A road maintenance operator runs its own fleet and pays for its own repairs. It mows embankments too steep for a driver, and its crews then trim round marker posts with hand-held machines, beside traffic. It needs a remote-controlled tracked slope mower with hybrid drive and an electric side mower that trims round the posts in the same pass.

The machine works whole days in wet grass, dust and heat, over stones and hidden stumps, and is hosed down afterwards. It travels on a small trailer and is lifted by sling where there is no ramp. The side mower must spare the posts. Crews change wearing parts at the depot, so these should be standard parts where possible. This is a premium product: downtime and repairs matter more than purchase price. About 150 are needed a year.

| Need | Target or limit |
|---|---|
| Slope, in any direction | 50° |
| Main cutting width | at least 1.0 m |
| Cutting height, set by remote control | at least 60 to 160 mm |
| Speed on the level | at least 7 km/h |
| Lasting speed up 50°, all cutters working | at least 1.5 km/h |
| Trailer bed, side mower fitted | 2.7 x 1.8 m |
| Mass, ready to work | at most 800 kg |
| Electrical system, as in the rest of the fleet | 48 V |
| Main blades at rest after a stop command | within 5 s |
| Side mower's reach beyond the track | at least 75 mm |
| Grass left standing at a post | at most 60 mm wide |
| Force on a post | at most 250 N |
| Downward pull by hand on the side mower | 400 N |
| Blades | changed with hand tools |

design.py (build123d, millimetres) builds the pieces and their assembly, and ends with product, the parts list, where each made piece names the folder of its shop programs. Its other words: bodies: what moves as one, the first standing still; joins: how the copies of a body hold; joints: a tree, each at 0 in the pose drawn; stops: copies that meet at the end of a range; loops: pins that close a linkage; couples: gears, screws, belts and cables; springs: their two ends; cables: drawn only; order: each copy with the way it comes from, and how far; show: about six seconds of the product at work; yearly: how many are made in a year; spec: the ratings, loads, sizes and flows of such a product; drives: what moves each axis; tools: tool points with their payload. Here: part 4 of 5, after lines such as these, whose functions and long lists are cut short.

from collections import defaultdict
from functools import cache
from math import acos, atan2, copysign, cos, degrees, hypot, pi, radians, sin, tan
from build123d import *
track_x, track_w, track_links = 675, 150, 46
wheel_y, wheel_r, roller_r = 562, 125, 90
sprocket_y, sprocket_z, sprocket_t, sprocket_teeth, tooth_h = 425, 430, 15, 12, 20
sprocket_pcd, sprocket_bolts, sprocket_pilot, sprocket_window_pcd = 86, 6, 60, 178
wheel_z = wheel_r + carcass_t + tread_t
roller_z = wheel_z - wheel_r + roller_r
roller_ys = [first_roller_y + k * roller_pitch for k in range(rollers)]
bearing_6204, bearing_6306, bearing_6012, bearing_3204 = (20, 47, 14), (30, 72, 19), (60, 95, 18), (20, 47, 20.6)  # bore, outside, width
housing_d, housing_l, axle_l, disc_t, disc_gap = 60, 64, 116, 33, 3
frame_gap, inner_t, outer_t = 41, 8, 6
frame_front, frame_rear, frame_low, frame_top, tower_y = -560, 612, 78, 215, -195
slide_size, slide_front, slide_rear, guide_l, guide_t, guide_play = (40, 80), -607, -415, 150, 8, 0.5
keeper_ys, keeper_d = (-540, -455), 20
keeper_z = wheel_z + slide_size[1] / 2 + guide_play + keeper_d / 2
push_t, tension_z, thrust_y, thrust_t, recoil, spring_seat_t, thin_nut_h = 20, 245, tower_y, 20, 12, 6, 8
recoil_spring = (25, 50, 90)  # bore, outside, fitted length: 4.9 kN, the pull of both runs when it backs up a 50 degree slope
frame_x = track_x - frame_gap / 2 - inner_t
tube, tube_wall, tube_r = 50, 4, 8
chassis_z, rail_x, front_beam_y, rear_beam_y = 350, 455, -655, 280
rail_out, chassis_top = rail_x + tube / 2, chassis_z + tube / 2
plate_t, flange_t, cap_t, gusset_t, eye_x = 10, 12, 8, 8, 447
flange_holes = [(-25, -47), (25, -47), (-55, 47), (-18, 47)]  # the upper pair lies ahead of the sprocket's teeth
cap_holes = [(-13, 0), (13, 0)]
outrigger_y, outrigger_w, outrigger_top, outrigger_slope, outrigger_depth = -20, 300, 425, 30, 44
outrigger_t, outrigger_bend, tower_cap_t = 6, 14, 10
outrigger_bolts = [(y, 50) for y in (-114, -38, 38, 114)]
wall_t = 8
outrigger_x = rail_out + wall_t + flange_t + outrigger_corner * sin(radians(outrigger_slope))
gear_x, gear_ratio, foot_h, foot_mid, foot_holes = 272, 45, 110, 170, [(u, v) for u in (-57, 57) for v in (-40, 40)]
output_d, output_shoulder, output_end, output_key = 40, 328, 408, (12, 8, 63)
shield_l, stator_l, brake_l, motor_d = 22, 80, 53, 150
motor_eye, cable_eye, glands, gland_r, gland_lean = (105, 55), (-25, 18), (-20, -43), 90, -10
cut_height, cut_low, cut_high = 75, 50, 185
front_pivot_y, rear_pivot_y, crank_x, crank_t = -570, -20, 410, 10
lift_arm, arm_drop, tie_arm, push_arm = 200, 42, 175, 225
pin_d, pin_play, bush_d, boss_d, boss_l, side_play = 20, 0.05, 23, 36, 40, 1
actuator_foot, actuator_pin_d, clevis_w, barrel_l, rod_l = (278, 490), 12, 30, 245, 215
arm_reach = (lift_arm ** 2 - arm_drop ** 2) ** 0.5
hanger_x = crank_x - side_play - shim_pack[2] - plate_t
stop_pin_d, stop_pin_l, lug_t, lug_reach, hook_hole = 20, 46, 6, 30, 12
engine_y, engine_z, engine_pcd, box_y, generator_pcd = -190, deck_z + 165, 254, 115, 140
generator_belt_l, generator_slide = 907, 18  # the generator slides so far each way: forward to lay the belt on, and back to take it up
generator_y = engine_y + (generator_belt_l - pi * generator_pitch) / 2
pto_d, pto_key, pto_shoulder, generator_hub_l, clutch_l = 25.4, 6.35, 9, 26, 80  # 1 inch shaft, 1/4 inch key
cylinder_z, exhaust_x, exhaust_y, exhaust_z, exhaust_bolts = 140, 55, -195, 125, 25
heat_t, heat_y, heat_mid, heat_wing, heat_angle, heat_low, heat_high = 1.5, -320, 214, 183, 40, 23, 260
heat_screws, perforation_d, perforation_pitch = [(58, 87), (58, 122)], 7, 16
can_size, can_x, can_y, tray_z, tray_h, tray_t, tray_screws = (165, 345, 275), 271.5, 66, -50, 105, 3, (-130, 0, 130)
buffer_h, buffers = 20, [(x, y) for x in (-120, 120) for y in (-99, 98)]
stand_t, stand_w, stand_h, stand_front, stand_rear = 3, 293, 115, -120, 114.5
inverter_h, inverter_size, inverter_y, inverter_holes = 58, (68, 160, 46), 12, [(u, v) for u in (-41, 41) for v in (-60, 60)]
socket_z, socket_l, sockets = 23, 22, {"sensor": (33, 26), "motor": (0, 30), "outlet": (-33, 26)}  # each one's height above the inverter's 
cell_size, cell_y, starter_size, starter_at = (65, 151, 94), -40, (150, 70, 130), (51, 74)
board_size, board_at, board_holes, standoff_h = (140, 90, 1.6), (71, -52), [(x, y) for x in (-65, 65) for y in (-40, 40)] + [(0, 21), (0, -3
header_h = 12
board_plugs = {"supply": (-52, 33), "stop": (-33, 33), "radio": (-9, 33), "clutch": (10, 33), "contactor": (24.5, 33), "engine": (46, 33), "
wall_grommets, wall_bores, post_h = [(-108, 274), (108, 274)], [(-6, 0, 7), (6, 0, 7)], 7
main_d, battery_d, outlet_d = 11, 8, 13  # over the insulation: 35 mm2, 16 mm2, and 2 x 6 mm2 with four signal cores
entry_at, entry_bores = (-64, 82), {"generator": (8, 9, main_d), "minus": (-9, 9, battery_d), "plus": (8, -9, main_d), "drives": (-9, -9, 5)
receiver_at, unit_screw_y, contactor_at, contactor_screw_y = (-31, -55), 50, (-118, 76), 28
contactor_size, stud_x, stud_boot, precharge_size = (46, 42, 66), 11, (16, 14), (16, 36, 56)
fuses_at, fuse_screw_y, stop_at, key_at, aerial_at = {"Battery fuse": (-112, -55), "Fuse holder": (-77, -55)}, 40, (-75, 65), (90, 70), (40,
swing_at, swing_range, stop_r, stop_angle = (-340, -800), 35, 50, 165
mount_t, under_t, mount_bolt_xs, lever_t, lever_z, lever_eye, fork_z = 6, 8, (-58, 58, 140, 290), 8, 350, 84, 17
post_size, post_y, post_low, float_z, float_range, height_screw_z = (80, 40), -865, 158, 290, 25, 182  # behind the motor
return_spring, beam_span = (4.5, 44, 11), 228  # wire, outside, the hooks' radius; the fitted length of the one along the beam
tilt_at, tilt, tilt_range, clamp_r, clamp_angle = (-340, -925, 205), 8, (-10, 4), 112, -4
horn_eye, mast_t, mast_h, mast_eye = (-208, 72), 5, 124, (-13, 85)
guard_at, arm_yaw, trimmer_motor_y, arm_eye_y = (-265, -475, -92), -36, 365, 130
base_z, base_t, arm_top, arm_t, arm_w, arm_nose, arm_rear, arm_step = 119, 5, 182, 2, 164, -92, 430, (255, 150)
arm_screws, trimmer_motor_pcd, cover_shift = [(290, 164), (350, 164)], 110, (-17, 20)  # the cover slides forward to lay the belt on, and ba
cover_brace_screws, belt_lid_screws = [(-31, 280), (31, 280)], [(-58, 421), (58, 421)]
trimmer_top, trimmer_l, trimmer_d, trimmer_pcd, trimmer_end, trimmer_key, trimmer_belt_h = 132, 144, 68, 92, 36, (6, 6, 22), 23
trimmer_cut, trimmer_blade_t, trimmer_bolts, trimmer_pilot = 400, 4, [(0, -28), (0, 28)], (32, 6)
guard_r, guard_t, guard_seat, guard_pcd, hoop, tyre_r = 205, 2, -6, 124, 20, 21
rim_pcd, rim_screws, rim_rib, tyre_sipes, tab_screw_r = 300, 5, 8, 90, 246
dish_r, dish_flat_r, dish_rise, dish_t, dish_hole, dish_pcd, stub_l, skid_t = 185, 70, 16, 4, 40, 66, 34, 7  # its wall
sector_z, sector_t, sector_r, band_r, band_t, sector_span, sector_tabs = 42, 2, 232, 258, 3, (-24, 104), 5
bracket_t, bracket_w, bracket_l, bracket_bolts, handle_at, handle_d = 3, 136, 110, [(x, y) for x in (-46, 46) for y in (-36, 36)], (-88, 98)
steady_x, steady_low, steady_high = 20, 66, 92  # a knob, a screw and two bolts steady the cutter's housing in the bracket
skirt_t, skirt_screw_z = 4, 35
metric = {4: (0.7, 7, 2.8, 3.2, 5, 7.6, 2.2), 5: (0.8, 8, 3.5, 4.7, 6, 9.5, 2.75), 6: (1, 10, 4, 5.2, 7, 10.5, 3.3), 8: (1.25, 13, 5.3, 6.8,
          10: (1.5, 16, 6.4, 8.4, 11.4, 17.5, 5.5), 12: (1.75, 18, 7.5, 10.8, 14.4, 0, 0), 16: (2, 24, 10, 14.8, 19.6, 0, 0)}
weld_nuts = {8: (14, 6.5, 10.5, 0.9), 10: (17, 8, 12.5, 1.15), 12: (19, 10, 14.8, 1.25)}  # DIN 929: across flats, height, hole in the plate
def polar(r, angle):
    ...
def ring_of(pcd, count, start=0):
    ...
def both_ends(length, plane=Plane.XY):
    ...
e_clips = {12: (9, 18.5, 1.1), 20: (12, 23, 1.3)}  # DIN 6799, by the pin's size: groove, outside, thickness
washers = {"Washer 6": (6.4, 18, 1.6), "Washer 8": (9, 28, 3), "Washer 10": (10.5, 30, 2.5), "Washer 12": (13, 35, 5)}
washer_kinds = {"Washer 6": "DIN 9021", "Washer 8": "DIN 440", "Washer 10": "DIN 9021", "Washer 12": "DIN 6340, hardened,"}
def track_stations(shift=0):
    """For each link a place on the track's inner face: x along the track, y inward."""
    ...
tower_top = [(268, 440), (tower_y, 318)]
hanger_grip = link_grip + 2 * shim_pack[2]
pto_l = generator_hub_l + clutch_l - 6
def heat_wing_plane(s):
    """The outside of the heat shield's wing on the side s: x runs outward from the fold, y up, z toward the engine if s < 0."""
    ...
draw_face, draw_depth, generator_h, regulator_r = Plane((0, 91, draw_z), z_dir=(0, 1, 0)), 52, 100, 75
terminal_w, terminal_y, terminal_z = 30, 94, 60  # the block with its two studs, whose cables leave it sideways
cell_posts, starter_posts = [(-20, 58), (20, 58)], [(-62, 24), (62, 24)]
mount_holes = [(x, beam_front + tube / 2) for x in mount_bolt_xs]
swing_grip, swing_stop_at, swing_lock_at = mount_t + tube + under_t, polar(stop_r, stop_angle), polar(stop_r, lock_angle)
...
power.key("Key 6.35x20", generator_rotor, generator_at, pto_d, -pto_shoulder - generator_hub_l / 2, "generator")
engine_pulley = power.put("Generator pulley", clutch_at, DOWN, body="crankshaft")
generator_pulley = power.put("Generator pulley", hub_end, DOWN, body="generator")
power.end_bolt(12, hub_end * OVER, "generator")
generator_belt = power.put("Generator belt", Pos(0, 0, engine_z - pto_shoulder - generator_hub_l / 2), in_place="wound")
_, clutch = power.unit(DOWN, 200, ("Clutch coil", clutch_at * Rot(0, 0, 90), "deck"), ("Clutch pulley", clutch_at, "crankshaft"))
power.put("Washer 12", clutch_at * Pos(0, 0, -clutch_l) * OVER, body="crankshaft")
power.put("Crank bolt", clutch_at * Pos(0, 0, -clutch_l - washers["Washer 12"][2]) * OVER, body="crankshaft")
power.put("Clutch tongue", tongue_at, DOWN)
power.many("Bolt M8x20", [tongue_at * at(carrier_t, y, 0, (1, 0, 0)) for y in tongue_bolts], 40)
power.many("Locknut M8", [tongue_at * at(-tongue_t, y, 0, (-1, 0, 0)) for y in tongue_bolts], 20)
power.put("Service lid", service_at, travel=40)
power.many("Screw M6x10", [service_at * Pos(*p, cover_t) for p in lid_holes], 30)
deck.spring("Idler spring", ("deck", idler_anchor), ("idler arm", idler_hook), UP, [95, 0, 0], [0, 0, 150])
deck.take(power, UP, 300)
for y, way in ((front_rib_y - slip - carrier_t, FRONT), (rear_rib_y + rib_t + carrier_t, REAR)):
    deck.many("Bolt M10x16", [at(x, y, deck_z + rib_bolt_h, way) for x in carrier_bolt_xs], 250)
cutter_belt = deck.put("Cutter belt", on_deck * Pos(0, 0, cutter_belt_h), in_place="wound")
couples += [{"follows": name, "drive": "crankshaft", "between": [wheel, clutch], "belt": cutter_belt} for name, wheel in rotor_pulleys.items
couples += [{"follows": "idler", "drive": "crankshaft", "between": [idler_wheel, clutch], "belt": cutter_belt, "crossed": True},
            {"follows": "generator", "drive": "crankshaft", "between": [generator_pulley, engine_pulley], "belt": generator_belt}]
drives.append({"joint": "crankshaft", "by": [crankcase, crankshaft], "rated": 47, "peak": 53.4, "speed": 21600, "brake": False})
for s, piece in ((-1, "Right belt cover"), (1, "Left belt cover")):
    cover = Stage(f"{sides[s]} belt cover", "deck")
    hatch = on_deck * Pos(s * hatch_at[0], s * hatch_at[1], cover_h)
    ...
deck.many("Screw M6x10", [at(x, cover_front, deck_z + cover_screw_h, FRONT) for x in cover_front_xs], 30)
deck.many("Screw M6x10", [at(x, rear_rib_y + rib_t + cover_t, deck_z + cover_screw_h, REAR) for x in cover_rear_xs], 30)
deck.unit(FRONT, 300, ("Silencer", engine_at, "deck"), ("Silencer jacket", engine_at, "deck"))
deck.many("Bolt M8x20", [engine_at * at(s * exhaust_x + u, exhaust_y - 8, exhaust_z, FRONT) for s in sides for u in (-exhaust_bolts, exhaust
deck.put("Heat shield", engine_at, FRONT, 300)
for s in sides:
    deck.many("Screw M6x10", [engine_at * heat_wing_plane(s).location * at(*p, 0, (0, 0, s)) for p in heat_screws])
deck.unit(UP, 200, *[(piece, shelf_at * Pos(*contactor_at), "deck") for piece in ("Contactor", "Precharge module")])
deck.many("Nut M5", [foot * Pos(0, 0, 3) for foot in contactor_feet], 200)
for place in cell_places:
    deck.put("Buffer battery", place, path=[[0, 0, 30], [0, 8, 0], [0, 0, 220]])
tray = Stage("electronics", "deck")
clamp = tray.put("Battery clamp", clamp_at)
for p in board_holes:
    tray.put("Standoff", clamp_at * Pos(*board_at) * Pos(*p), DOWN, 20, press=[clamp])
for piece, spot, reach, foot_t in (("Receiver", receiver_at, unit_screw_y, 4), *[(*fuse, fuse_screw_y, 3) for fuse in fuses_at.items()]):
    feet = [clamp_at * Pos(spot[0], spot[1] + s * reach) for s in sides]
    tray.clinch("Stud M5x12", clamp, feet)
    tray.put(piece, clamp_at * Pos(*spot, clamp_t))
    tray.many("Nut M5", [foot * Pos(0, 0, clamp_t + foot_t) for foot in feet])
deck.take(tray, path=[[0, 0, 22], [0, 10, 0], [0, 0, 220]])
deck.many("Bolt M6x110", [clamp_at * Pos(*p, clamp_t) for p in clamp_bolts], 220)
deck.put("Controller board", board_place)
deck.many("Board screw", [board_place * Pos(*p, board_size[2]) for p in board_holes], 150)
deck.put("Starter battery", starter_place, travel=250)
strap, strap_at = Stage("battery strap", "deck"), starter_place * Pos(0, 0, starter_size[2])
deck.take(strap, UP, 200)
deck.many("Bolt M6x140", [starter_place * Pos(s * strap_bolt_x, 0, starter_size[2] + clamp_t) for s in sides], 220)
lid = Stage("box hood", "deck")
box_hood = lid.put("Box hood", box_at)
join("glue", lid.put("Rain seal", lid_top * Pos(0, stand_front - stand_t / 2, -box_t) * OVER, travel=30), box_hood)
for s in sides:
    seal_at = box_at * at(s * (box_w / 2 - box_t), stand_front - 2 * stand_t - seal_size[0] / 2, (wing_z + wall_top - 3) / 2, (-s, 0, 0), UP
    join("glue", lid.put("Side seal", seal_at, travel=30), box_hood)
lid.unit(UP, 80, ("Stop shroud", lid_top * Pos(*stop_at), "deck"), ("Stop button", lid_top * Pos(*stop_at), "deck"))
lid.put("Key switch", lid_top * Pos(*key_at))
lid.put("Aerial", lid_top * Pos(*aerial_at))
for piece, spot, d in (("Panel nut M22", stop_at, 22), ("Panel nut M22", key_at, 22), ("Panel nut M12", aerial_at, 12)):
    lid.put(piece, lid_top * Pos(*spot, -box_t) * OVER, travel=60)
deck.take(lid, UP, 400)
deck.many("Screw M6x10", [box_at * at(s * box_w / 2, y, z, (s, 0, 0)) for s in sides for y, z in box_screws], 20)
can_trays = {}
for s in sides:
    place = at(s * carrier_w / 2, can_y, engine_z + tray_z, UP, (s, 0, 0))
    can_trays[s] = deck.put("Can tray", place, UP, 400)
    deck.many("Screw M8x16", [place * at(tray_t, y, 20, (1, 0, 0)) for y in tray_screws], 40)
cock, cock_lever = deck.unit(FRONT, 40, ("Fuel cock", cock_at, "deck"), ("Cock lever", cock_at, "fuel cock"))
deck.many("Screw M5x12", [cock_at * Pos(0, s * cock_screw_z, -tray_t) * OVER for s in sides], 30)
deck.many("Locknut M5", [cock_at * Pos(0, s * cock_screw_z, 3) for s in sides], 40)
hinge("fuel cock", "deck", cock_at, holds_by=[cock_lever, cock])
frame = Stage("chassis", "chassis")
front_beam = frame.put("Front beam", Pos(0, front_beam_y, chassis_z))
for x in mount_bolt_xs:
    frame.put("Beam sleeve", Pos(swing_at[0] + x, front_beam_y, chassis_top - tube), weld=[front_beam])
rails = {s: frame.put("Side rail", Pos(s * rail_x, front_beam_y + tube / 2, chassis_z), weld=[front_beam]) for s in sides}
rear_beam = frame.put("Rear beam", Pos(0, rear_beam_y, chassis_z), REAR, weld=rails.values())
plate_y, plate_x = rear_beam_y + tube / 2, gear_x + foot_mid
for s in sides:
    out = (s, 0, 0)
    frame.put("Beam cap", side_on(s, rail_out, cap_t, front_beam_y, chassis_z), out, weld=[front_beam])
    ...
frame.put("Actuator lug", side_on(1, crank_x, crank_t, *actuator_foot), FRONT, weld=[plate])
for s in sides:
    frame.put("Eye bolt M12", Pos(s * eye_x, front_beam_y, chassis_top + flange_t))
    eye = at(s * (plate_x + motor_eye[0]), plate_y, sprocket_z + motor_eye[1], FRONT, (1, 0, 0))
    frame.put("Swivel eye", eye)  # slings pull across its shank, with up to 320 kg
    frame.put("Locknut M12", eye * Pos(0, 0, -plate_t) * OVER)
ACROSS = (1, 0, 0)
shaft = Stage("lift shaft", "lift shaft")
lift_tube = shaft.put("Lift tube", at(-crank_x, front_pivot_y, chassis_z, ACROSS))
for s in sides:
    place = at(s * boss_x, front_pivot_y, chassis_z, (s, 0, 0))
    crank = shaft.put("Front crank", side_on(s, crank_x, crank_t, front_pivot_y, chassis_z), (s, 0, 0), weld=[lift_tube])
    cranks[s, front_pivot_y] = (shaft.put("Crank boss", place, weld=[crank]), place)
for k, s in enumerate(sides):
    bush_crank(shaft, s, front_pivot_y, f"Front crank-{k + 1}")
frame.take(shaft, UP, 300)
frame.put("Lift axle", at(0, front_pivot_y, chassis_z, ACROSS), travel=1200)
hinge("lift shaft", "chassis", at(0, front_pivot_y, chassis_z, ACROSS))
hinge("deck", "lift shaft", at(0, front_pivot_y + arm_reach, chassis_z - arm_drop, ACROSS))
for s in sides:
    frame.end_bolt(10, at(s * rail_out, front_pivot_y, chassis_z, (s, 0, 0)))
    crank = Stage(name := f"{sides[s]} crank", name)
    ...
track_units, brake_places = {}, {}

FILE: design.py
for s, side in sides.items():
    out, inward = (s, 0, 0), (-s, 0, 0)
    unit = Stage(f"{side} track frame", "chassis")
    inner_plate = unit.put("Track inner plate", side_on(s, frame_x, inner_t))
    unit.weld_nuts(12, inner_plate, [at(s * (frame_x + inner_t), rear_beam_y + y, chassis_z + z, out) for y, z in flange_holes])
    housings = {(y, z): unit.put("Wheel housing", at(s * track_x, y, z, ACROSS), out, weld=[inner_plate]) for y, z in [(y, roller_z) for y in roller_ys] + [(wheel_y, wheel_z)]}
    guide_z = slide_size[1] / 2 + guide_play
    rise = (Vector(0, *tower_top[0]) - Vector(0, *tower_top[1])).normalized()
    between = [unit.put("Slide guide", Pos(s * track_x, frame_front + guide_l / 2, wheel_z - guide_z - guide_t), out, weld=[inner_plate])]
    between.append(unit.put("Thrust block", face_on(s * track_x, thrust_y + thrust_t, tension_z), out, weld=[inner_plate]))
    between.append(unit.put("Tower cap", at(s * track_x, 30, tower_top[1][1] + (30 - tower_y) * rise.Z / rise.Y - outer_t - tower_cap_t, Vector(ACROSS).cross(rise), ACROSS), out, weld=[inner_plate]))
    unit.put("Track outer plate", side_on(s, track_x + frame_gap / 2, outer_t), out, weld=[*housings.values(), *between])
    outrigger = unit.put("Outrigger", at(s * outrigger_x, outrigger_y, outrigger_top, UP, out) * Rot(0, outrigger_slope, 0), inward, weld=[inner_plate])
    unit.put("Outrigger flange", side_on(s, rail_out + wall_t, flange_t, outrigger_y, chassis_z), inward, weld=[outrigger])

    slide = Stage(tensioner := f"{side} tensioner", tensioner)
    slide_tube = slide.put("Tension slide", Pos(s * track_x, -wheel_y, wheel_z))
    housings[-wheel_y, wheel_z] = slide.put("Wheel housing", at(s * track_x, -wheel_y, wheel_z, ACROSS), weld=[slide_tube])
    push_plate = slide.put("Push plate", face_on(s * track_x, slide_rear + push_t, wheel_z), REAR, weld=[slide_tube])
    unit.take(slide, FRONT, 260)
    for y in keeper_ys:
        unit.put("Slide keeper", at(s * (track_x - frame_gap / 2), y, keeper_z, out), UP)
        unit.put("Bolt M8x55", at(s * (track_x + frame_gap / 2 + outer_t), y, keeper_z, out), travel=80)
    on_screw = lambda y, way=REAR: at(s * track_x, y, tension_z, way)
    spring_end = slide_rear + push_t + recoil_spring[2]
    buffer = Stage(f"{side} recoil spring", "chassis")
    spring_seat = buffer.put("Spring seat", on_screw(spring_end, FRONT))
    spring = buffer.put("Recoil spring", on_screw(slide_rear + push_t), FRONT)
    unit.take(buffer, UP, 200)
    # Two nuts, jammed together with 100 Nm, turn with the bolt and keep the spring's preload; the third locks the track's tension, and lies open ahead of the towers
    unit.put("Thin nut M16", on_screw(spring_end + spring_seat_t), UP)
    unit.put("Nut M16", on_screw(spring_end + spring_seat_t + thin_nut_h), UP)
    unit.put("Nut M16", on_screw(thrust_y, FRONT), UP)
    tension_bolt = unit.put("Bolt M16x260", on_screw(slide_rear, FRONT), travel=290)
    joints.append({"name": tensioner, "type": "slide", "on": "chassis", "moves": tensioner, "at": [s * track_x, slide_rear, wheel_z], "axis": REAR, "range": [0, recoil]})
    stops += [{"joint": tensioner, "at": 0, "between": [push_plate, tension_bolt]}, {"joint": tensioner, "at": recoil, "between": [push_plate, spring_seat]}]
    springs.append({"copy": spring, "from": [tensioner, [s * track_x, slide_rear + push_t, tension_z]], "to": ["chassis", [s * track_x, spring_end, tension_z]]})

    wheel_discs = {}
    for k, ((y, z), housing) in enumerate(sorted(housings.items())):
        wheel, carried_by = f"{side} wheel {k + 1}", tensioner if y == -wheel_y else "chassis"
        hinge(wheel, carried_by, at(s * track_x, y, z, ACROSS))
        ends = [at(s * track_x, y, z, way) for way in ((-1, 0, 0), ACROSS)]
        ring, _ = unit.bearing(6204, ends[0] * Pos(0, 0, housing_l / 2 - bearing_6204[2]), wheel, carried_by, None, housing)
        axle = unit.put("Wheel axle", ends[1], body=wheel, press=[ring])
        unit.bearing(6204, ends[1] * Pos(0, 0, housing_l / 2 - bearing_6204[2]), wheel, carried_by, axle, None)
        for half, end in enumerate(ends[::-1], 1):
            disc, seat = Stage(f"{wheel} disc {half}", wheel), end * Pos(0, 0, housing_l / 2)
            wheel_discs[wheel] = disc.put("End wheel disc" if z == wheel_z else "Roller disc", seat)
            disc.put("Wheel hub", seat, travel=50, press=[wheel_discs[wheel]])
            unit.take(disc, axis_of(seat), 60)
            unit.end_bolt(10, end * Pos(0, 0, axle_l / 2 + 0.2), wheel)
    frame.take(unit, out, 300)
    frame.many("Bolt M12x30", [at(s * (frame_x - flange_t), rear_beam_y + y, chassis_z + z, inward) for y, z in flange_holes], 34)
    frame.many("Bolt M12x20", [at(s * rail_out, outrigger_y + y, chassis_z + z, inward) for y, z in outrigger_bolts], 22, then=[0, 0, 300])

    sprocket, rotor = f"{side} sprocket", f"{side} motor"
    drive = Stage(f"{side} drive", sprocket)
    gear = at(s * gear_x, sprocket_y, sprocket_z, out, (0, 0, -s))
    tooth = track_stations()[0].position
    turned = at(s * gear_x, sprocket_y, sprocket_z, out, (0, tooth.Y - sprocket_y, tooth.Z - sprocket_z))
    back = gear * Pos(0, 0, -2 * shield_l - stator_l)
    brake_places[s] = back * Rot(0, 0, -s * (90 - gland_lean))
    _, output, pinion, stator, motor_rotor, *_ = drive.unit(
        UP, 100, ("Gearbox", gear, "chassis"), ("Gearbox output", turned, sprocket), ("Gearbox input", gear, rotor), ("Motor stator", back * Pos(0, 0, shield_l), "chassis"), ("Motor rotor", gear, rotor),
        ("Motor shield", gear * OVER, "chassis"), ("Motor shield", back, "chassis"), ("Motor brake", brake_places[s], "chassis"))
    drive.key("Key 12x8x63", output, turned, output_d, (output_shoulder + output_end) / 2, sprocket)
    seat = turned * Pos(0, 0, track_x - sprocket_t / 2 - gear_x)
    drive.put("Sprocket hub", seat)
    drive.put("Hub plate", seat * Pos(0, 0, sprocket_t))
    drive.put("Bolt M12x35", seat * Pos(0, 0, sprocket_t + plate_t))
    toothed = drive.put("Sprocket", seat)
    drive.many("Bolt M10x25", [seat * Pos(*p, sprocket_t) for p in ring_of(sprocket_pcd, sprocket_bolts, 30)])
    frame.take(drive, REAR, 400)
    frame.many("Bolt M12x30", [at(s * (plate_x + u), plate_y, sprocket_z + v, FRONT) for u, v in foot_holes], 40)
    hinge(sprocket, "chassis", at(s * track_x, sprocket_y, sprocket_z, ACROSS))
    hinge(rotor, "chassis", at(s * gear_x, sprocket_y, sprocket_z, ACROSS))
    couples.append({"follows": rotor, "drive": sprocket, "ratio": gear_ratio, "between": [pinion, output], "unit": True})
    # 9.5 Nm x 45 x 0.94 = 400 Nm up to 3.4 km/h, against 380 on 55 degrees, or just over 400 with rolling drag; the field is weakened from there to 8.5 km/h; within its 70 A the inverter gives the peak up to 2.2 km/h
    drives.append({"joint": sprocket, "by": [stator, motor_rotor], "rated": 400, "peak": 600, "speed": 980, "brake": True})
    track_units[s] = (sprocket, toothed, wheel_discs)

# Lift actuator
actuator_x = crank_x + crank_t / 2
push_eye, foot_eye = Vector(actuator_x, rear_pivot_y, chassis_z + push_arm), Vector(actuator_x, *actuator_foot)
stroke_way = (foot_eye - push_eye).normalized()
actuator_place = at(*push_eye, stroke_way, ACROSS)
actuator = frame.unit(UP, 150, ("Actuator body", actuator_place, "actuator"), ("Actuator rod", at(*foot_eye, -stroke_way, ACROSS), "lift"))
frame.pin("Actuator pin", at(actuator_x - clevis_w / 2, push_eye.Y, push_eye.Z, (-1, 0, 0)), actuator_pin_d, clevis_w, "actuator")
frame.pin("Actuator pin", at(actuator_x - clevis_w / 2, *actuator_foot, (-1, 0, 0)), actuator_pin_d, clevis_w, "lift")


def stroke(height):
    """How far the actuator stands out, from the pose as drawn, at a cutting height."""
    turn = acos(-arm_drop / lift_arm) - acos((height - cut_height - arm_drop) / lift_arm)
    return round(hypot(actuator_foot[0] - rear_pivot_y + push_arm * sin(turn), actuator_foot[1] - chassis_z - push_arm * cos(turn)) - (foot_eye - push_eye).length, 1)

hinge("actuator", "left crank", at(*push_eye, ACROSS))
joints.append({"name": "lift", "type": "slide", "on": "actuator", "moves": "lift", "at": list(foot_eye), "axis": list(stroke_way), "range": [stroke(cut_low), stroke(cut_high)]})
loops.append({"between": ["lift", "chassis"], "at": list(foot_eye), "axis": ACROSS})
drives.append({"joint": "lift", "by": actuator, "rated": 6000, "peak": 8000, "speed": 10, "brake": True})  # what holds it is its self-locking screw

# The chassis comes down over the deck
line.take(deck, UP, 100)
line.take(frame, UP, 800)
for (s, y), hanger in hangers.items():
    eye = (y + arm_reach, chassis_z - arm_drop, (s, 0, 0))
    line.put("Shim pack", at(s * (hanger_x + plate_t), *eye), body="deck", path=[[0, 0, 50], [-s * 34, 0, 0], [0, 0, 450]])
    line.pin("Hanger pin", at(s * (crank_x + crank_t + 0.1), *eye), pin_d, hanger_grip, "deck", shimmed=True)
socket_at = {(s, kind): box_at * at(s * (stand_w / 2 - stand_t - socket_z), inverter_y + inverter_size[1] / 2 + socket_l, inverter_h + u, REAR, UP) for s in sides for kind, (u, _) in sockets.items()}
for kind in ("outlet", "sensor", "motor"):
    for k, s in enumerate(sides, 1):
        join("snap", line.put(f"{kind.capitalize()} plug", socket_at[s, kind], body="deck", path=[[0, 42, 0], [0, 0, 350]]), f"Inverter-{k}")
for s, (sprocket, toothed, wheel_discs) in track_units.items():
    track = line.put("Track", Pos(s * track_x, 0), in_place="wound")
    couples += [{"follows": wheel, "drive": sprocket, "between": [disc, toothed], "belt": track} for wheel, disc in wheel_discs.items()]
    join("rests", line.put("Fuel can", Pos(s * can_x, can_y, engine_z + tray_z + tray_t), travel=450, body="deck"), can_trays[s])

# Side mower: mount and swing arm
swing_place = Pos(*swing_at)
mount = Stage("mount", "chassis")
mount.put("Mount under plate", swing_place * Pos(0, 0, chassis_top - tube - under_t))
arm = Stage("swing arm", "swing")
boss_foot = swing_place * Pos(0, 0, chassis_top - tube + 0.1)
swing_boss = arm.put("Swing boss", boss_foot)
arm.put("Swing lever", swing_place * Pos(0, 0, lever_z), weld=[swing_boss])
forks = [arm.put("Swing fork", swing_place * Pos(0, 0, lever_z + s * fork_z), (0, 0, s), weld=[swing_boss]) for s in sides]
post_at = Pos(swing_at[0], post_y, float_z)
swing_post = arm.put("Swing post", post_at, FRONT, weld=forks)
on_height_screw = lambda y, way=REAR: post_at * at(0, y, height_screw_z - float_z, way)
arm.weld_nuts(10, swing_post, [on_height_screw(-post_size[1] / 2, FRONT)])
for plane in both_ends(swing_bush_gap, Plane.XY.offset(swing_boss_l / 2)):
    arm.put("Swing bush", boss_foot * plane.location, travel=30, press=[swing_boss])
mount.take(arm, UP, 350)
# The head rests on this screw, which raises its blade by up to 110
mount.put("Nut M10", on_height_screw(post_size[1] / 2), travel=20, body="swing")
height_screw = mount.put("Bolt M10x100", on_height_screw(100 - float_reach), travel=120, body="swing")
lever_hook = point(swing_place, 0, lever_eye, lever_z)
beam_hook = [lever_hook[0] + beam_span, *lever_hook[1:]]
top = Stage("mount plate", "chassis")
mount_plate = top.put("Mount plate", swing_place * Pos(0, 0, chassis_top))
top.put("Spring lug", at(beam_hook[0], beam_hook[1] + lug_reach, lever_z, UP, FRONT), FRONT, weld=[mount_plate])
mount.take(top, UP, 100)
_, swing_stop = [mount.pin("Swing pin", swing_place * Pos(*p, chassis_top + mount_t), pin_d, swing_grip, clip_from=(-1, 0, 0)) for p in ((0, 0), swing_stop_at)]
line.take(mount, FRONT, 300)
line.many("Bolt M8x65", [swing_place * Pos(*p, chassis_top + mount_t) for p in mount_holes], 80)
mast_place = side_on(-1, rail_out + cap_t, mast_t, front_beam_y, chassis_z)
line.put("Spring mast", mast_place, (-1, 0, 0), 40)
line.many("Bolt M10x16", [mast_place * Pos(*p) * OVER for p in cap_holes], 30)
line.spring("Return spring", ("chassis", beam_hook), ("swing", lever_hook), UP, [0, -60, 0], [150, 0, 0])
hinge("swing", "chassis", swing_place * Pos(0, 0, chassis_z), range=[0, swing_range])
stops += [{"joint": "swing", "at": end, "between": [forks[0], swing_stop]} for end in (0, swing_range)]

# Side mower: head
tilted = Pos(*tilt_at) * Rot(0, tilt, 0)
head_at = tilted * head_on_tilt
on_head = lambda x=0, y=0, z=0: head_at * Pos(x, y, z)
HEAD_UP, HEAD_DOWN = axis_of(head_at), axis_of(head_at * OVER)
head = Stage("side mower", "tilt")
arm_base = head.put("Arm base", on_head(z=base_z))
tilt_plate = head.put("Tilt plate", tilted * face_on(0, 0, 0), REAR, weld=[arm_base])
horn = side_on(1, point(tilted, horn_eye[0], 0, horn_eye[1])[0], 0, tilt_at[1], point(tilted, horn_eye[0], 0, horn_eye[1])[2])
head.put("Spring lug", horn, REAR, weld=[tilt_plate])
head.put("Arm rib", tilted * side_on(1, -42, 0, -plate_t, base_z + guard_at[2]), HEAD_DOWN, weld=[arm_base, tilt_plate])
head.weld_nuts(8, arm_base, [on_head(*p, base_z) * OVER for p in ring_of(trimmer_pcd, 4, 45)]
               + [head_at * at(s * (base_w / 2 - base_t), y, z, (-s, 0, 0), REAR) for s in sides for y, z in arm_screws])
bracket = Stage("handle bracket", "tilt")
handle_bracket = bracket.put("Handle bracket", head_at)
bracket.weld_nuts(8, handle_bracket, [on_head(*p, sector_z + sector_t + bracket_t) for p in bracket_bolts]
                  + [head_at * at(s * steady_x, -bracket_l / 2 - bracket_t, steady_low, REAR) for s in sides]
                  + [head_at * at(s * (bracket_w / 2 - bracket_t), 0, steady_high, (-s, 0, 0)) for s in sides])
head.take(bracket, HEAD_DOWN, 200)
join("weld", handle_bracket, arm_base)
head.put("Arm post", on_head(0, arm_eye_y, base_z + base_t), weld=[arm_base])
head.put("Handle", head_at * at(0, *handle_at, ACROSS), HEAD_DOWN)
head.many("Screw M8x16", [head_at * at(s * bracket_w / 2, *handle_at, (s, 0, 0)) for s in sides])

hinge("cutter", "tilt", head_at)
low, middle = trimmer_top - trimmer_l, trimmer_top - trimmer_l / 2
spindle = Stage("cutter spindle", "cutter")
trimmer_housing = spindle.put("Trimmer housing", head_at, body="tilt")
ring, _ = spindle.bearing(6204, on_head(z=low + bearing_6204[2]) * OVER, "cutter", "tilt", None, trimmer_housing)
shaft = spindle.put("Trimmer spindle", on_head(z=middle), press=[ring])
spindle.bearing(6204, on_head(z=trimmer_top - bearing_6204[2]), "cutter", "tilt", shaft, None)
head.take(spindle, HEAD_UP, 260)
head.many("Bolt M8x20", [on_head(*p, trimmer_top) for p in ring_of(trimmer_pcd, 4, 45)])
head.many("Bolt M8x40", [head_at * at(s * (trimmer_d / 2 + 40), 0, steady_high, (s, 0, 0)) for s in sides], 50)
steady_y = -((trimmer_d / 2) ** 2 - (steady_x - 4) ** 2) ** 0.5 - steady_l
for s, piece in zip(sides, ("Star knob", "Screw M8x35")):
    head.put(piece, head_at * at(s * steady_x, steady_y, steady_low, FRONT), travel=50)
for way in (1, -1):
    head.key("Key 6x6x22", shaft, head_at, bearing_6204[0], middle + way * (trimmer_l / 2 + trimmer_end - 3 - trimmer_key[2] / 2), "cutter")
cutter_pulley = head.put("Trimmer pulley", on_head(z=trimmer_top), body="cutter")
head.end_bolt(8, on_head(z=trimmer_top + trimmer_end + 1), "cutter")

shield = Stage("sector shield", "tilt")
band = shield.put("Skirt band", head_at)
for angle in tab_angles:
    shield.put("Skirt lug", on_head(z=sector_z - lug_t) * Rot(0, 0, angle), weld=[band])
shield.put("Sector plate", on_head(z=sector_z))
shield.many("Screw M6x10", [on_head(*polar(tab_screw_r, angle), sector_z + sector_t) for angle in tab_angles])
shield.put("Skirt", head_at)
for angle in skirt_screw_angles:
    spot = head_at * radial_plane(band_r + band_t + skirt_t, angle, skirt_screw_z).location
    shield.put("Washer 6", spot, travel=30)
    shield.put("Screw M6x20", spot * Pos(0, 0, washers["Washer 6"][2]), travel=30)
    shield.put("Locknut M6", spot * Pos(0, 0, -skirt_t - band_t - 0.05) * OVER, travel=15)
head.take(shield, HEAD_DOWN, 200)
head.many("Screw M8x16", [on_head(*p, sector_z) * OVER for p in bracket_bolts])

hinge("guard wheel", "tilt", head_at)
disc = Stage("guard disc", "guard wheel")
rim_flange = disc.put("Rim flange", on_head(z=guard_seat - 2 * guard_t))
guard_rim = disc.put("Guard rim", on_head(z=guard_seat - guard_t), weld=[rim_flange])
disc.put("Guard disc", on_head(z=guard_seat - guard_t))
disc.many("Screw M6x16", [on_head(*p, guard_seat) for p in rim_holes])
disc.many("Locknut M6", [on_head(*p, guard_seat - 2 * guard_t) * OVER for p in rim_holes])
wheel = Stage("guard wheel", "guard wheel")
guard_hub = wheel.put("Guard hub", on_head(z=guard_seat))
guard_ring, _ = wheel.bearing(6012, on_head(z=guard_seat + bearing_6012[2]) * OVER, "tilt", "guard wheel", None, guard_hub)
wheel.take(disc, HEAD_DOWN, 60)
wheel.many("Screw M6x20", [on_head(*p, guard_seat + 7) for p in ring_of(guard_pcd, 6, 30)])
wheel.many("Locknut M6", [on_head(*p, guard_seat - guard_t) * OVER for p in ring_of(guard_pcd, 6, 30)])
wheel.put("Guard tyre", head_at, HEAD_DOWN, 60, press=[guard_rim])
head.take(wheel, HEAD_DOWN, 150)
join("press", guard_ring, trimmer_housing)
join("snap", head.put("Circlip", on_head(z=guard_seat - 0.05) * OVER, travel=60), trimmer_housing)
head.put("Trimmer hub", on_head(z=low) * OVER, body="cutter")
blade_at = on_head(z=low - trimmer_end - 1 - trimmer_blade_t)
head.put("Trimmer blade", blade_at, HEAD_DOWN, body="cutter")
head.many("Bolt M8x16", [blade_at * Pos(*p) * OVER for p in trimmer_bolts], 30, "cutter")
stub_at = on_head(z=low - trimmer_end - 1 - trimmer_pilot[1])
dish_at = stub_at * Pos(0, 0, -stub_l)
head.put("Dish stub", stub_at * OVER, body="cutter")
hinge("dish", "tilt", dish_at)
dish = Stage("glide dish", "dish")
dish_boss = dish.put("Dish boss", dish_at)
dish.bearing(3204, dish_at * Pos(0, 0, bearing_3204[2]) * OVER, "cutter", "dish", None, dish_boss)
dish.put("Glide dish", dish_at, HEAD_DOWN)
dish.put("Skid ring", dish_at * Pos(0, 0, -dish_t), HEAD_DOWN)
dish.many("Screw M5x16", [dish_at * Pos(*p, dish_flange_t) for p in ring_of(dish_pcd, 4)], 40)
head.take(dish, HEAD_DOWN, 100)
head.put("Washer 8", dish_at * OVER, travel=40, body="cutter")
head.put("Bolt M8x60", dish_at * OVER * Pos(0, 0, washers["Washer 8"][2]), travel=80, body="cutter")

motor_at = on_head(0, trimmer_motor_y, arm_top)
hinge("cutter motor", "tilt", motor_at)
cover = Stage("arm cover", "tilt")
cover.put("Arm cover", on_head(z=arm_top))


def screw_under_cover(stage, piece, screws, way):
    angle = Stage(piece.lower(), "tilt")
    angle.clinch("Clinch nut", angle.put(piece, on_head(z=arm_top - arm_t)), [on_head(*p, arm_top - 2 * arm_t) * OVER for p in screws])
    stage.take(angle, way, 30)
    stage.many("Screw M6x10", [on_head(*p, arm_top) for p in screws], 30)


screw_under_cover(cover, "Cover brace", cover_brace_screws, HEAD_DOWN)
trimmer_motor, trimmer_rotor, *_ = cover.unit(HEAD_UP, 100, ("Trimmer motor", motor_at, "tilt"), ("Trimmer rotor", motor_at, "cutter motor"), ("Trimmer brake", motor_at * Pos(0, 0, trimmer_motor_l), "tilt"),
                                              ("Trimmer cap", motor_at * Pos(0, 0, trimmer_motor_l), "tilt"), ("Warning lamp", motor_at * Pos(0, 0, trimmer_motor_l + trimmer_cap_l + 26), "tilt"))
cover.many("Bolt M8x16", [motor_at * Pos(*p, -arm_t) * OVER for p in ring_of(trimmer_motor_pcd, 4, 45)])
cover.key("Key 6x6x22", trimmer_rotor, motor_at, bearing_6204[0], trimmer_shoulder - trimmer_end + 3 + trimmer_key[2] / 2, "cutter motor")
motor_pulley = cover.put("Trimmer pulley", motor_at * Pos(0, 0, trimmer_shoulder) * OVER, body="cutter motor")
cover.end_bolt(8, motor_at * Pos(0, 0, trimmer_shoulder - trimmer_end - 1) * OVER, "cutter motor")
# The belt is laid round the cutter's pulley before the cover goes on, and led onto the motor's pulley through the open rear end; the order lists it when it sits on both
head.take(cover, HEAD_UP, 150)
trimmer_belt = head.put("Trimmer belt", on_head(z=trimmer_top + trimmer_belt_h), in_place="wound")
screw_under_cover(head, "Belt lid", belt_lid_screws, axis_of(head_at * at(0, 0, 0, REAR)))
for s in sides:
    head.put("Cover shim", head_at * at(s * base_w / 2, *middle_of(arm_screws), (s, 0, 0), UP), HEAD_DOWN, 70)
head.many("Bolt M8x16", [head_at * at(s * arm_w / 2, y, z, (s, 0, 0)) for s in sides for y, z in arm_screws])
head.put("Eye bolt M8", on_head(0, arm_eye_y, arm_top))
couples.append({"follows": "cutter", "drive": "cutter motor", "between": [cutter_pulley, motor_pulley], "belt": trimmer_belt})
# Within its 40 A the driver gives 4.8 Nm at 3000 rpm, and the peak when the blade bogs to 1200 rpm.
# The brake's 4 Nm stop blade, pulleys and rotor (0.014 kg m2) from 3000 rpm in 1.1 s
drives.append({"joint": "cutter motor", "by": [trimmer_motor, trimmer_rotor], "rated": 4.8, "peak": 12, "speed": 18000, "brake": True})

carriage, tilt_place = Stage("float bracket", "float"), face_on(*tilt_at)
swing_plate = carriage.put("Swing plate", tilt_place * Pos(0, 0, -plate_t))
for s in sides:
    ear = carriage.put("Float ear", post_at * side_on(s, ear_x, plate_t), REAR, weld=[swing_plate])
    carriage.put("Short bush", post_at * at(s * ear_x, 0, 0, (s, 0, 0)), travel=20, press=[ear])
head.take(carriage, REAR, 100)
head.put("Bolt M16x45", tilt_place * Pos(0, 0, plate_t), travel=60, body="float")
head.put("Locknut M16", tilt_place * Pos(0, 0, -plate_t) * OVER, travel=40, body="float")
clamp_seat = tilt_place * Pos(*polar(clamp_r, clamp_angle), plate_t)
head.put("Washer 10", clamp_seat, travel=40, body="float")
# 150 N on the lever clamp with 5.8 kN, which holds 260 Nm; while it is loose, the mast spring and 130 N at the handle carry the head's 57 Nm
clamp_lever = head.put("Clamp lever", clamp_seat * Pos(0, 0, washers["Washer 10"][2]), travel=40, body="float")
line.take(head, FRONT, 300)
line.pin("Float pin", post_at * at(-float_grip / 2, 0, 0, (-1, 0, 0)), pin_d, float_grip, "swing", REAR)
# Together the two springs hold the arm out with 34 Nm: a post swings it in with 50 N at a graze, and with 190 N if it barely clears the track.
# That holds the arm's weight across a verge of 11 degrees; for steeper banks the stop pin goes into the lock hole
mast_hook, horn_hook = point(mast_place, *mast_eye, mast_t / 2), point(horn, lug_reach)
mast_span = (Vector(*mast_hook) - Vector(*horn_hook)).length
line.spring("Mast spring", ("chassis", mast_hook), ("tilt", horn_hook), ACROSS, [-150, 0, 0])
# Rising ground lifts the head by its dish, with about 260 N and by up to 250; floating further, it would leave over 60 of grass at a post
hinge("float", "swing", post_at * at(0, 0, 0, (-1, 0, 0)), range=[0, float_range])
stops += [{"joint": "float", "at": 0, "between": [swing_plate, height_screw]}, {"joint": "float", "at": float_range, "between": [swing_plate, swing_post]}]
hinge("tilt", "float", at(*tilt_at, REAR), range=list(tilt_range), holds_by=[clamp_lever, tilt_plate])
stops += [{"joint": "tilt", "at": end, "between": [tilt_plate, clamp_lever]} for end in tilt_range]

# ---------------------------------------------------------------- Pieces, cables and the product

RED, BLACK, GREEN, ZINC = "#d8281a paint", "#1c1c1e paint", "#2c6e31 paint", "zinc steel"
S235, S355, C45, DC01 = "mild steel S235", "structural steel S355", "steel C45", "steel DC01"
made = {
    (S355, RED): ["Front beam", "Rear beam", "Side rail", "Beam cap", "Beam flange", "Eye pad", "Motor plate", "Motor gusset", "Actuator lug", "Outrigger", "Outrigger wall", "Outrigger flange",
                  "Track inner plate", "Track outer plate", "Wheel housing", "Slide guide", "Thrust block", "Tower cap", "Tension slide", "Push plate",
                  "Beam sleeve", "Front crank", "Rear crank", "Crank boss", "Lift tube", "Tie bar", "Deck shell", "Hanger", "Cross rib", "Cover rail", "Side rib", "Cheek", "Idler post", "Idler arm", "Glide dish"],
    (S235, RED): ["Hood", "Rear hood", "Hood brace", "Flap", "Engine carrier", "Draw lug", "Can tray", "Box stand", "Box wall", "Battery stop", "Arm cover", "Guard disc", "Guard rim", "Rim flange"],
    (DC01, RED): ["Left belt cover", "Right belt cover", "Belt hatch", "Service lid", "Box hood", "Cover brace", "Belt lid"],
    (DC01, BLACK): ["Heat shield"],
    ("galvanised steel DX51D", ZINC): ["Cheek shim", "Cover shim"],
    (S355, GREEN): ["Sprocket"],
    (S355, ZINC): ["Blade carrier"],
    (S355, BLACK): ["Hub plate", "Mount under plate", "Swing boss", "Swing lever", "Swing fork", "Swing post", "Swing plate", "Float ear",
                    "Tilt plate", "Arm base", "Arm rib", "Arm post", "Stop pin", "Spring lug"],
    (S235, BLACK): ["Mount plate", "Spring mast", "Handle bracket", "Sector plate", "Skirt band", "Skirt lug", "Clutch tongue"],
    (C45, ZINC): ["Wheel axle", "Lift axle", "Link pin", "Hanger pin", "Crank pin", "Actuator pin", "Swing pin", "Float pin", "Flap rod", "Spring seat",
                  "Spindle", "Spindle spacer", "Blade hub", "Trimmer spindle", "Trimmer hub", "Dish stub", "Skid ring"],
    (C45, "blackened steel"): ["Sprocket hub", "Blade bush"],
    (S235, ZINC): ["Flap spacer", "Slide keeper", "Battery clamp", "Battery strap"],
    ("cast iron", "blackened steel"): ["Spindle housing", "Rotor pulley", "Generator pulley"],
    ("alloy steel 42CrMo4", "blackened steel"): ["Blade", "Trimmer blade"],
    ("aluminium 6061-T6", BLACK): ["Trimmer housing", "Guard hub", "Dish boss"],
    ("aluminium 6061-T6", "aluminium"): ["Handle", "Trimmer pulley", "Wheel hub"],
    ("PA6", "#e6e1d3 plastic"): ["End wheel disc", "Roller disc"],
    ("rubber EPDM", "black rubber"): ["Skirt"],
    ("FR4", "green"): ["Controller board"],
}
pieces = {name: {"folder": name.lower().replace(" ", "_"), "material": material, "finish": finish} for (material, finish), names in made.items() for name in names}


def thread(d, pitch, a, b, male=False):
    return {"male": male, "d": d, "pitch": pitch, "from": list(a), "to": list(b)}


def tapped(d, plane, depth, points):
    return [thread(d, metric[d][0], point(plane.location, *p), point(plane.location, *p, -depth)) for p in points]


def buy(name, *parts):
    """The parts (piece, material, finish, grams[, threads]) of what is sold under one name."""
    for piece, material, finish, grams, *threads in parts:
        pieces[piece] = {"bought": name, "material": material, "finish": finish, "grams": grams, **({"threads": threads[0]} if threads else {})}


for name in places:
    kind, _, size = name.partition(" ")
    if size.startswith("M") and kind in (standards := {"Bolt": "ISO4017", "Screw": "ISO7380", "Nut": "ISO4032", "Locknut": "ISO7040"}):
        pieces[name] = {"bought": f"{standards[kind]} {size}", "finish": ZINC}
pieces.update({"Board screw": {"bought": "ISO7045 M3x6"}, "Standoff": {"bought": f"STANDOFF M3x{standoff_h}"},
               "Stud M5x12": {"bought": "STUD M5x12"}, "Stud M6x15": {"bought": "STUD M6x15"}, "Clinch nut": {"bought": "CLINCH M6"}, "Pin washer": {"bought": "ISO7089 M16"},
               "Thin nut M16": {"bought": "ISO4035 M16", "finish": ZINC}, "Shim pack": {"bought": "three shim rings DIN 988 20 x 28 x 1", "material": "steel", "finish": "steel"},
               "Circlip": {"bought": "circlip DIN 471 60 x 2", "material": "spring steel", "finish": "blackened steel", "flexible": True}})
for name, (bore, outside, t) in washers.items():
    pieces[name] = {"bought": f"washer {washer_kinds[name]} {bore} x {outside} x {t}", "material": "steel", "finish": ZINC}
for name in keys:
    pieces[name] = {"bought": f"parallel key DIN 6885 A {name[4:]}", "material": "steel", "finish": "steel"}
for groove, *_ in e_clips.values():
    pieces[f"Clip {groove}"] = {"bought": f"DIN6799 {groove}"}
for name, length in (("Short bush", crank_t), ("Long bush", boss_l)):
    pieces[name] = {"bought": f"wrapped bronze plain bush 20 x 23 x {length}", "material": "bronze", "finish": "bronze"}
pieces["Swing bush"] = {"bought": f"steel-backed, PTFE-lined plain bush ISO 3547 20 x 23 x {swing_bush_l}", "material": "steel", "finish": "steel"}

pieces["Thrust block"]["threads"] = tapped(16, Plane.XY.offset(thrust_t), thrust_t, [(0, 0)])

ALU, IRON = "aluminium", "steel"
buy("sealed ball bearing 6204-2RS C3, 20 x 47 x 14", ("Inner ring 6204", IRON, "steel", 35), ("Outer ring 6204", IRON, "steel", 75))
buy("sealed ball bearing 6306-2RS C3, 30 x 72 x 19", ("Inner ring 6306", IRON, "steel", 110), ("Outer ring 6306", IRON, "steel", 240))
buy("sealed ball bearing 6012-2RS, 60 x 95 x 18", ("Inner ring 6012", IRON, "steel", 150), ("Outer ring 6012", IRON, "steel", 270))
buy("sealed double-row ball bearing 3204-2RS, 20 x 47 x 20.6", ("Inner ring 3204", IRON, "steel", 55), ("Outer ring 3204", IRON, "steel", 105))
buy("rubber track 150 x 72 x 46 with steel cores and cords", ("Track", "rubber", "#2b2b2d rubber", 30000))
buy("three-stage helical gearbox reducer 45:1, 600 Nm, with brushless motor 48 V 3 kW from 3000 to 7400 rpm, Hall sensors and spring-applied brake 20 Nm",
    ("Gearbox", ALU, "#d9dadc paint", 14200, tapped(12, Plane.XZ.offset(foot_h), 24, [(v, foot_mid + u) for u, v in foot_holes])),
    ("Gearbox output", IRON, "steel", 8500, tapped(12, Plane.XY.offset(output_end), 30, [(0, 0)])), ("Gearbox input", IRON, "steel", 1300),
    ("Motor stator", IRON, BLACK, 6500), ("Motor rotor", IRON, "steel", 4200), ("Motor shield", ALU, ALU, 550), ("Motor brake", IRON, BLACK, 3600))
buy("linear actuator 48 V 150 W 6 kN, stroke 140, self-locking, with driver, limit switches and potentiometer", ("Actuator body", ALU, BLACK, 3900), ("Actuator rod", IRON, "stainless steel", 900))
buy("V-twin petrol engine 17.7 kW, vertical shaft, with starter and 12 V charging coil",
    ("Crankcase", ALU, "#4a4b4e paint", 27000, tapped(10, Plane.XY.rotated((180, 0, 0)), 25, ring_of(engine_pcd, 4, 45))
     + tapped(8, Plane.XZ.offset(-exhaust_y), 18, [(s * exhaust_x + u, exhaust_z) for s in sides for u in (-exhaust_bolts, exhaust_bolts)])),
    ("Crankshaft", IRON, "steel", 12500, [thread(11.1, 1.27, (0, 0, -pto_shoulder - pto_l), (0, 0, 45 - pto_shoulder - pto_l))]),
    ("Engine shroud", "PA6-GF30", "#242528 plastic", 2600), ("Fan guard", "PA6-GF30", "#242528 plastic", 400), ("Fuel filter", "PA6", "#e3d6cf plastic", 60), ("Dipstick", "PA6", "#f6b91a plastic", 40))
buy("silencer with insulated jacket, manifolds, spark arrester and shield brackets", ("Silencer jacket", IRON, "#4f5158 paint", 1100),
    ("Silencer", IRON, "steel", 3400, [t for s in sides for t in tapped(6, heat_wing_plane(s).offset(-s * heat_t), s * 7, heat_screws)]))

buy("hexagon bolt ISO 4017 M12 x 45, class 10.9, zinc flake", ("Blade bolt", IRON, ZINC, 52, [thread(12, 1.75, (0, 0, 0), (0, 0, -45), True)]))
buy("all-metal locknut ISO 7719 M12, class 10", ("Blade nut", IRON, ZINC, 16, [thread(12, 1.75, (0, 0, 0), (0, 0, metric[12][3]))]))
buy("hexagon bolt 7/16-20 UNF x 1 3/4", ("Crank bolt", IRON, ZINC, 45, [thread(11.1, 1.27, (0, 0, 0), (0, 0, -44), True)]))
buy("electromagnetic clutch 12 V 48 W, 170 Nm, with blade brake 20 Nm", ("Clutch coil", IRON, ZINC, 1700), ("Clutch pulley", IRON, ZINC, 4300))
buy("brushless generator 48 V 6 kW with rectifier and charge regulator 125 A",
    ("Generator", ALU, ALU, 10500, tapped(8, Plane.XY.rotated((180, 0, 0)), 16, ring_of(generator_pcd, 4, 45)) + tapped(8, draw_face, draw_depth, [(0, 0)])), ("Regulator", ALU, ALU, 900),
    ("Generator rotor", IRON, "steel", 5500, tapped(12, Plane.XY.rotated((180, 0, 0)).offset(pto_shoulder + generator_hub_l - 1), 24, [(0, 0)])))
buy("flat idler pulley 170 with sealed ball bearing", ("Idler hub", IRON, ZINC, 110), ("Idler pulley", IRON, ZINC, 1150))
buy("mower V-belt B 17 x 11, pitch length 2108, wrapped, aramid cords", ("Cutter belt", "rubber", "black rubber", 450))
buy(f"V-belt XPA {generator_belt_l}", ("Generator belt", "rubber", "black rubber", 100))
buy("V-belt XPZ 982", ("Trimmer belt", "rubber", "black rubber", 65))
buy("extension spring 5 x 34 with long hooks, free length 212, 10.9 N/mm, initial tension 200 N", ("Idler spring", "spring steel", ZINC, 375))
buy("extension spring 4.5 x 44 with swivel hooks, free length 186, 3.1 N/mm, initial tension 60 N", ("Return spring", "spring steel", "#38393c paint", 410))
buy("extension spring 4.5 x 44 with swivel hooks, free length 236, 2.1 N/mm, initial tension 60 N", ("Mast spring", "spring steel", "#38393c paint", 580))
buy("die spring ISO 10243 extra heavy 50 x 25, free length 102, 405 N/mm", ("Recoil spring", "spring steel", "#38393c paint", 760))
for d, (_, high, *_) in weld_nuts.items():
    buy(f"hexagon weld nut DIN 929 M{d}", (f"Weld nut M{d}", IRON, RED if d == 12 else BLACK, {8: 5, 10: 9, 12: 14}[d], [thread(d, metric[d][0], (0, 0, 0), (0, 0, high))]))
buy("self-adhesive EPDM foam tape 15 x 6", ("Rain seal", "foam", "black rubber", 4))
buy("self-adhesive EPDM foam tape 15 x 6, 180 long", ("Side seal", "foam", "black rubber", 3))
buy("steel fuel can 10 litres, full, with draw-off cap, vented through a one-way valve", ("Fuel can", IRON, "#66735a paint", 10200))
buy("fuel selector cock, left - off - right, with detents, for 8 mm hose", ("Fuel cock", "brass", "brass", 120), ("Cock lever", "brass", "black plastic", 30))
buy("sealed high-rate lead battery 12 V 9 Ah, M5 terminals", ("Buffer battery", "ABS", "#303236 plastic", 2700))
buy("sealed lead starter battery 12 V 12 Ah", ("Starter battery", "ABS", "#303236 plastic", 4100))
buy("sealed inverter 48 V, 200 A peak to the motor, supply limited to 70 A, with CAN, enable input, brake chopper, brake and fan outputs and an outlet that passes CAN and enable on, fused with 50 A for the side mower or 7.5 A for the lift", ("Inverter", ALU, ALU, 1200))
buy("brake resistor 1.2 ohm in an aluminium case, with thermal switch", ("Brake resistor", ALU, ALU, 850))
buy("sealed fan 48 V 10 W, 80 x 38, with finger guard", ("Fan", "PBT-GF30", "black plastic", 220))
for kind, name, grams in (("motor", "angled plug, 3 poles 120 A", 180), ("sensor", "angled plug M23, 8 poles", 70), ("outlet", "plug, 2 poles 60 A and 4 for CAN and enable", 80)):
    buy(f"sealed, keyed {name}", (f"{kind.capitalize()} plug", "PA6-GF30", "black plastic", grams))
buy("safety radio receiver 2.4 GHz 12 V, with CAN, tilt sensor and two stop contacts 8 A", ("Receiver", "PA6-GF30", "#e8b416 plastic", 300))
buy("sealed contactor 48 V 300 A, coil 12 V 6 W, with mirror contact and precharge module: relay, 15 ohm 25 W and fuse 5 A",
    ("Contactor", "PA6-GF30", "black plastic", 480), ("Precharge module", "PA6-GF30", "black plastic", 60))
buy("covered fuse holder with slow fuse 58 V 175 A", ("Fuse holder", "PA6-GF30", "black plastic", 110))
buy("covered fuse holder with slow fuse 58 V 80 A", ("Battery fuse", "PA6-GF30", "black plastic", 110))
buy("fuse holder with blade fuse 32 V 15 A", ("Small fuse holder", "PA6-GF30", "black plastic", 25))
buy("rubber buffer 30 x 20, tapped M8 at both ends", ("Rubber buffer", "rubber", "black rubber", 45, [t for plane in both_ends(buffer_h, Plane.XY.offset(buffer_h / 2)) for t in tapped(8, plane, 8.5, [(0, 0)])]))
buy("emergency stop button 22 mm with shroud, two channels 10 A", ("Stop shroud", "PA6", "#f6b91a plastic", 110, [thread(22, 1, (0, 0, 0), (0, 0, -44), True)]), ("Stop button", "PA6", "#d01c1c plastic", 25))
buy("key switch 22 mm 12 V 15 A", ("Key switch", "PA6", "black plastic", 70, [thread(22, 1, (0, 0, 0), (0, 0, -38), True)]))
buy("aerial 2.4 GHz", ("Aerial", "PA6", "black plastic", 25, [thread(12, 1, (0, 0, 0), (0, 0, -12), True)]))
for d in (12, 22):
    buy(f"panel nut M{d} x 1", (f"Panel nut M{d}", "brass", "nickel", 8, [thread(d, 1, (0, 0, 0), (0, 0, 5))]))
buy("snap-in vent 40 with filter mat, 4 cm2 free", ("Vent", "rubber", "black rubber", 8))
buy("split sealing grommet 50 for cables of 11, 11, 8 and 5, and 3 mm sheet", ("Shelf grommet", "rubber", "black rubber", 12))
buy("sealing grommet 32 for two cables and 3 mm sheet", ("Wall grommet", "rubber", "black rubber", 6))
buy("cable grommet 20 x 12 for 5 mm sheet", ("Carrier grommet", "rubber", "black rubber", 3))
buy("eye bolt DIN 580 M12", ("Eye bolt M12", IRON, ZINC, 170, [thread(12, 1.75, (0, 0, 0), (0, 0, -20.5), True)]))
buy("swivel eye bolt M12 x 28, 750 kg in any direction", ("Swivel eye", IRON, ZINC, 200, [thread(12, 1.75, (0, 0, 0), (0, 0, -28), True)]))
buy("star knob 32, stud M8 x 35", ("Star knob", "PA6", "black plastic", 25, [thread(8, 1.25, (0, 0, 0), (0, 0, -steady_l), True)]))
buy("eye bolt DIN 580 M8", ("Eye bolt M8", IRON, ZINC, 55, [thread(8, 1.25, (0, 0, 0), (0, 0, -13), True)]))
buy("adjustable clamping lever 78, stud M10 x 25", ("Clamp lever", IRON, BLACK, 150, [thread(10, 1.5, (0, 0, 0), (0, 0, -25), True)]))
buy("solid rubber tyre 470 x 42, grooved for a flanged rim", ("Guard tyre", "rubber", "#dc3a2e rubber", 1500))
buy("brushless motor 48 V 1.5 kW with driver, supply limited to 40 A, hard-wired enable input, spring-applied brake 4 Nm and warning lamp",
    ("Trimmer motor", ALU, ALU, 5200, tapped(8, Plane.XY.rotated((180, 0, 0)), 16, ring_of(trimmer_motor_pcd, 4, 45))),
    ("Trimmer rotor", IRON, "steel", 3200, tapped(8, Plane.XY.rotated((180, 0, 0)).offset(trimmer_end - trimmer_shoulder), 22, [(0, 0)])),
    ("Trimmer brake", IRON, "steel", 750), ("Trimmer cap", "PA6-GF30", "#242528 plastic", 800), ("Warning lamp", "PC", "#f7a512 plastic", 60))


def lead(d, finish, *runs):
    """A cable along runs (body, corner, corner, ...), bent at each corner; from one run to the next it hangs free."""
    through = []
    for body, *corners in runs:
        points = [Vector(*c) for c in corners]
        ways = [(b - a).normalized() for a, b in zip(points, points[1:])]
        stations = [(points[0], ways[0])]
        for p, a, b in zip(points[1:], ways, ways[1:]):
            reach = d * max(1, 3.4 * tan(radians(a.get_angle(b)) / 2))
            stations += [(p - a * reach, a), (p + b * reach, b)]
        stations.append((points[-1], ways[-1]))
        through += [[body, [round(v, 1) for v in p], [round(v, 3) for v in way]] for k, (p, way) in enumerate(stations) if k == 0 or (p - stations[k - 1][0]).length > 1]
    cables.append({"d": d, "finish": finish, "through": through})


def run(body, place, *corners):
    return (body, *[point(place, *c) for c in corners])


def in_box(d, finish, *corners):
    lead(d, finish, run("deck", box_at, *corners))


def rise(terminal, high):
    return terminal, (*terminal[:2], high)


def arch(d, finish, a, b, high):
    in_box(d, finish, *rise(a, high), *rise(b, high)[::-1])


plug = {name: (board_at[0] + x, board_at[1] + y, stand_h + cell_size[2] + standoff_h + board_size[2] + header_h) for name, (x, y) in board_plugs.items()}
supply_minus, supply_plus = [(plug["supply"][0] + s * 2.5, *plug["supply"][1:]) for s in (-1, 1)]
cell_post = [((k - 1.5) * cell_size[0] + x, cell_y + y, stand_h + cell_size[2] + post_h) for k in range(4) for x, y in cell_posts]
starter_minus, starter_plus = [(starter_at[0] + x, starter_at[1] + y, stand_h + starter_size[2] + post_h) for x, y in starter_posts]
entry = {name: (entry_at[0] + x, entry_at[1] + y) for name, (x, y, _) in entry_bores.items()}
(battery_fuse_x, _), (main_fuse_x, _) = fuses_at.values()
fuse_top, contactor_top = 235, stand_h + contactor_size[2]  # the faces with their terminals
stud_in, stud_out = [(contactor_at[0] + s * stud_x, contactor_at[1]) for s in sides]
precharge_x, precharge_top = contactor_at[0] + (contactor_size[0] + precharge_size[0]) / 2, stand_h + precharge_size[2]
inverter_x, inverter_front, plus_z, minus_z = stand_w / 2 - stand_t - inverter_size[2], inverter_y - inverter_size[1] / 2, 68, terminal_z - buffer_h
generator_minus, generator_plus = [(s * terminal_w / 2, generator_y - box_y + terminal_y, minus_z) for s in (1, -1)]
through_wall = lambda s, k: (wall_grommets[s > 0][0] + wall_bores[k][0], wall_grommets[0][1])
PLUS, MINUS, SIGNAL = "#c4261d rubber", "black rubber", "#2f3032 rubber"

# 48 V, in fine-stranded 125 C cable of 35 mm2 (210 A): generator with its regulator (125 A) -> 175 A main fuse -> contactor (300 A) -> two inverters.
#   Four buffer batteries, in series by 16 mm2 (110 A), join ahead of the main fuse through 80 A. All returns meet at the inverters' minus studs; every stud wears a boot.
#   Each inverter draws 70 A at most, and feeds its track motor (70 A rated, 105 A peak) by 3 x 16 mm2; a second cable reads the Hall sensors and lifts the brake.
#   Each inverter runs one fan (0.2 A). Their fused outlets pass 48 V, CAN and channel B on: to the side mower's driver and brake (33 A rated, 40 A at most, 50 A fuse, 2 x 6 mm2) and to the lift actuator (3 A, 7.5 A fuse, 2 x 0.75 mm2).
#   The drivers give peak torque at less speed, not with more supply current, so the rail carries 183 A at most, 58 A of it from the batteries.
#   After 10 s of that the controller slows the tracks until the sum is the generator's 125 A: 2.0 km/h up 55 degrees with the side mower at work.
#   Above 57 V each inverter's chopper switches in its brake resistor, 2.7 kW for a minute (48 A, 2 x 6 mm2); the resistor's thermal switch slows the machine.
# 12 V, 16 A: the engine's charging coil -> starter battery -> starter, and 15 A fuse -> key switch -> board (10 A fuse) -> receiver, CAN.
# Stop rails, 12 V, in two channels: each runs from the board through one contact of the stop button and one of the receiver.
#   A, 6 A, feeds contactor coil (0.5 A), precharge relay, clutch (4 A), fuel valve, starter relay and throttle.
#   B holds off the relay that earths the magnetos, and by wire enables both inverters and the side mower's driver, which lift their brakes only while it is closed.
#   With A open all drives lose their supply and the blade brake closes; with B open the engine and all drivers stop. The spring brakes of tracks and side mower close either way.
# At each start and reset the board first reads the contactor's mirror contact, and starts nothing unless it has dropped out. It then charges the drivers' capacitors
#   through 15 ohm (3.6 A, 1 s), and closes the contactor once the inverters report a rail within 3 V of the batteries.
cables = []
on_post = lambda k: (*cell_post[k][:2], cell_post[k][2] + battery_d / 2)
for k in (1, 3, 5):
    in_box(battery_d, PLUS, on_post(k), on_post(k + 1))
in_box(battery_d, PLUS, on_post(0), (battery_fuse_x - 3, -8, fuse_top + 4), (battery_fuse_x, -35, fuse_top + 4))
in_box(battery_d, PLUS, (battery_fuse_x, -78, fuse_top + 4), (main_fuse_x - 9, -78, fuse_top + 4))
in_box(battery_d, MINUS, *rise(cell_post[7], 244), (-44, cell_post[7][1], 240), (*entry["minus"], 226), (*entry["minus"], minus_z), (-inverter_x, 73, minus_z))
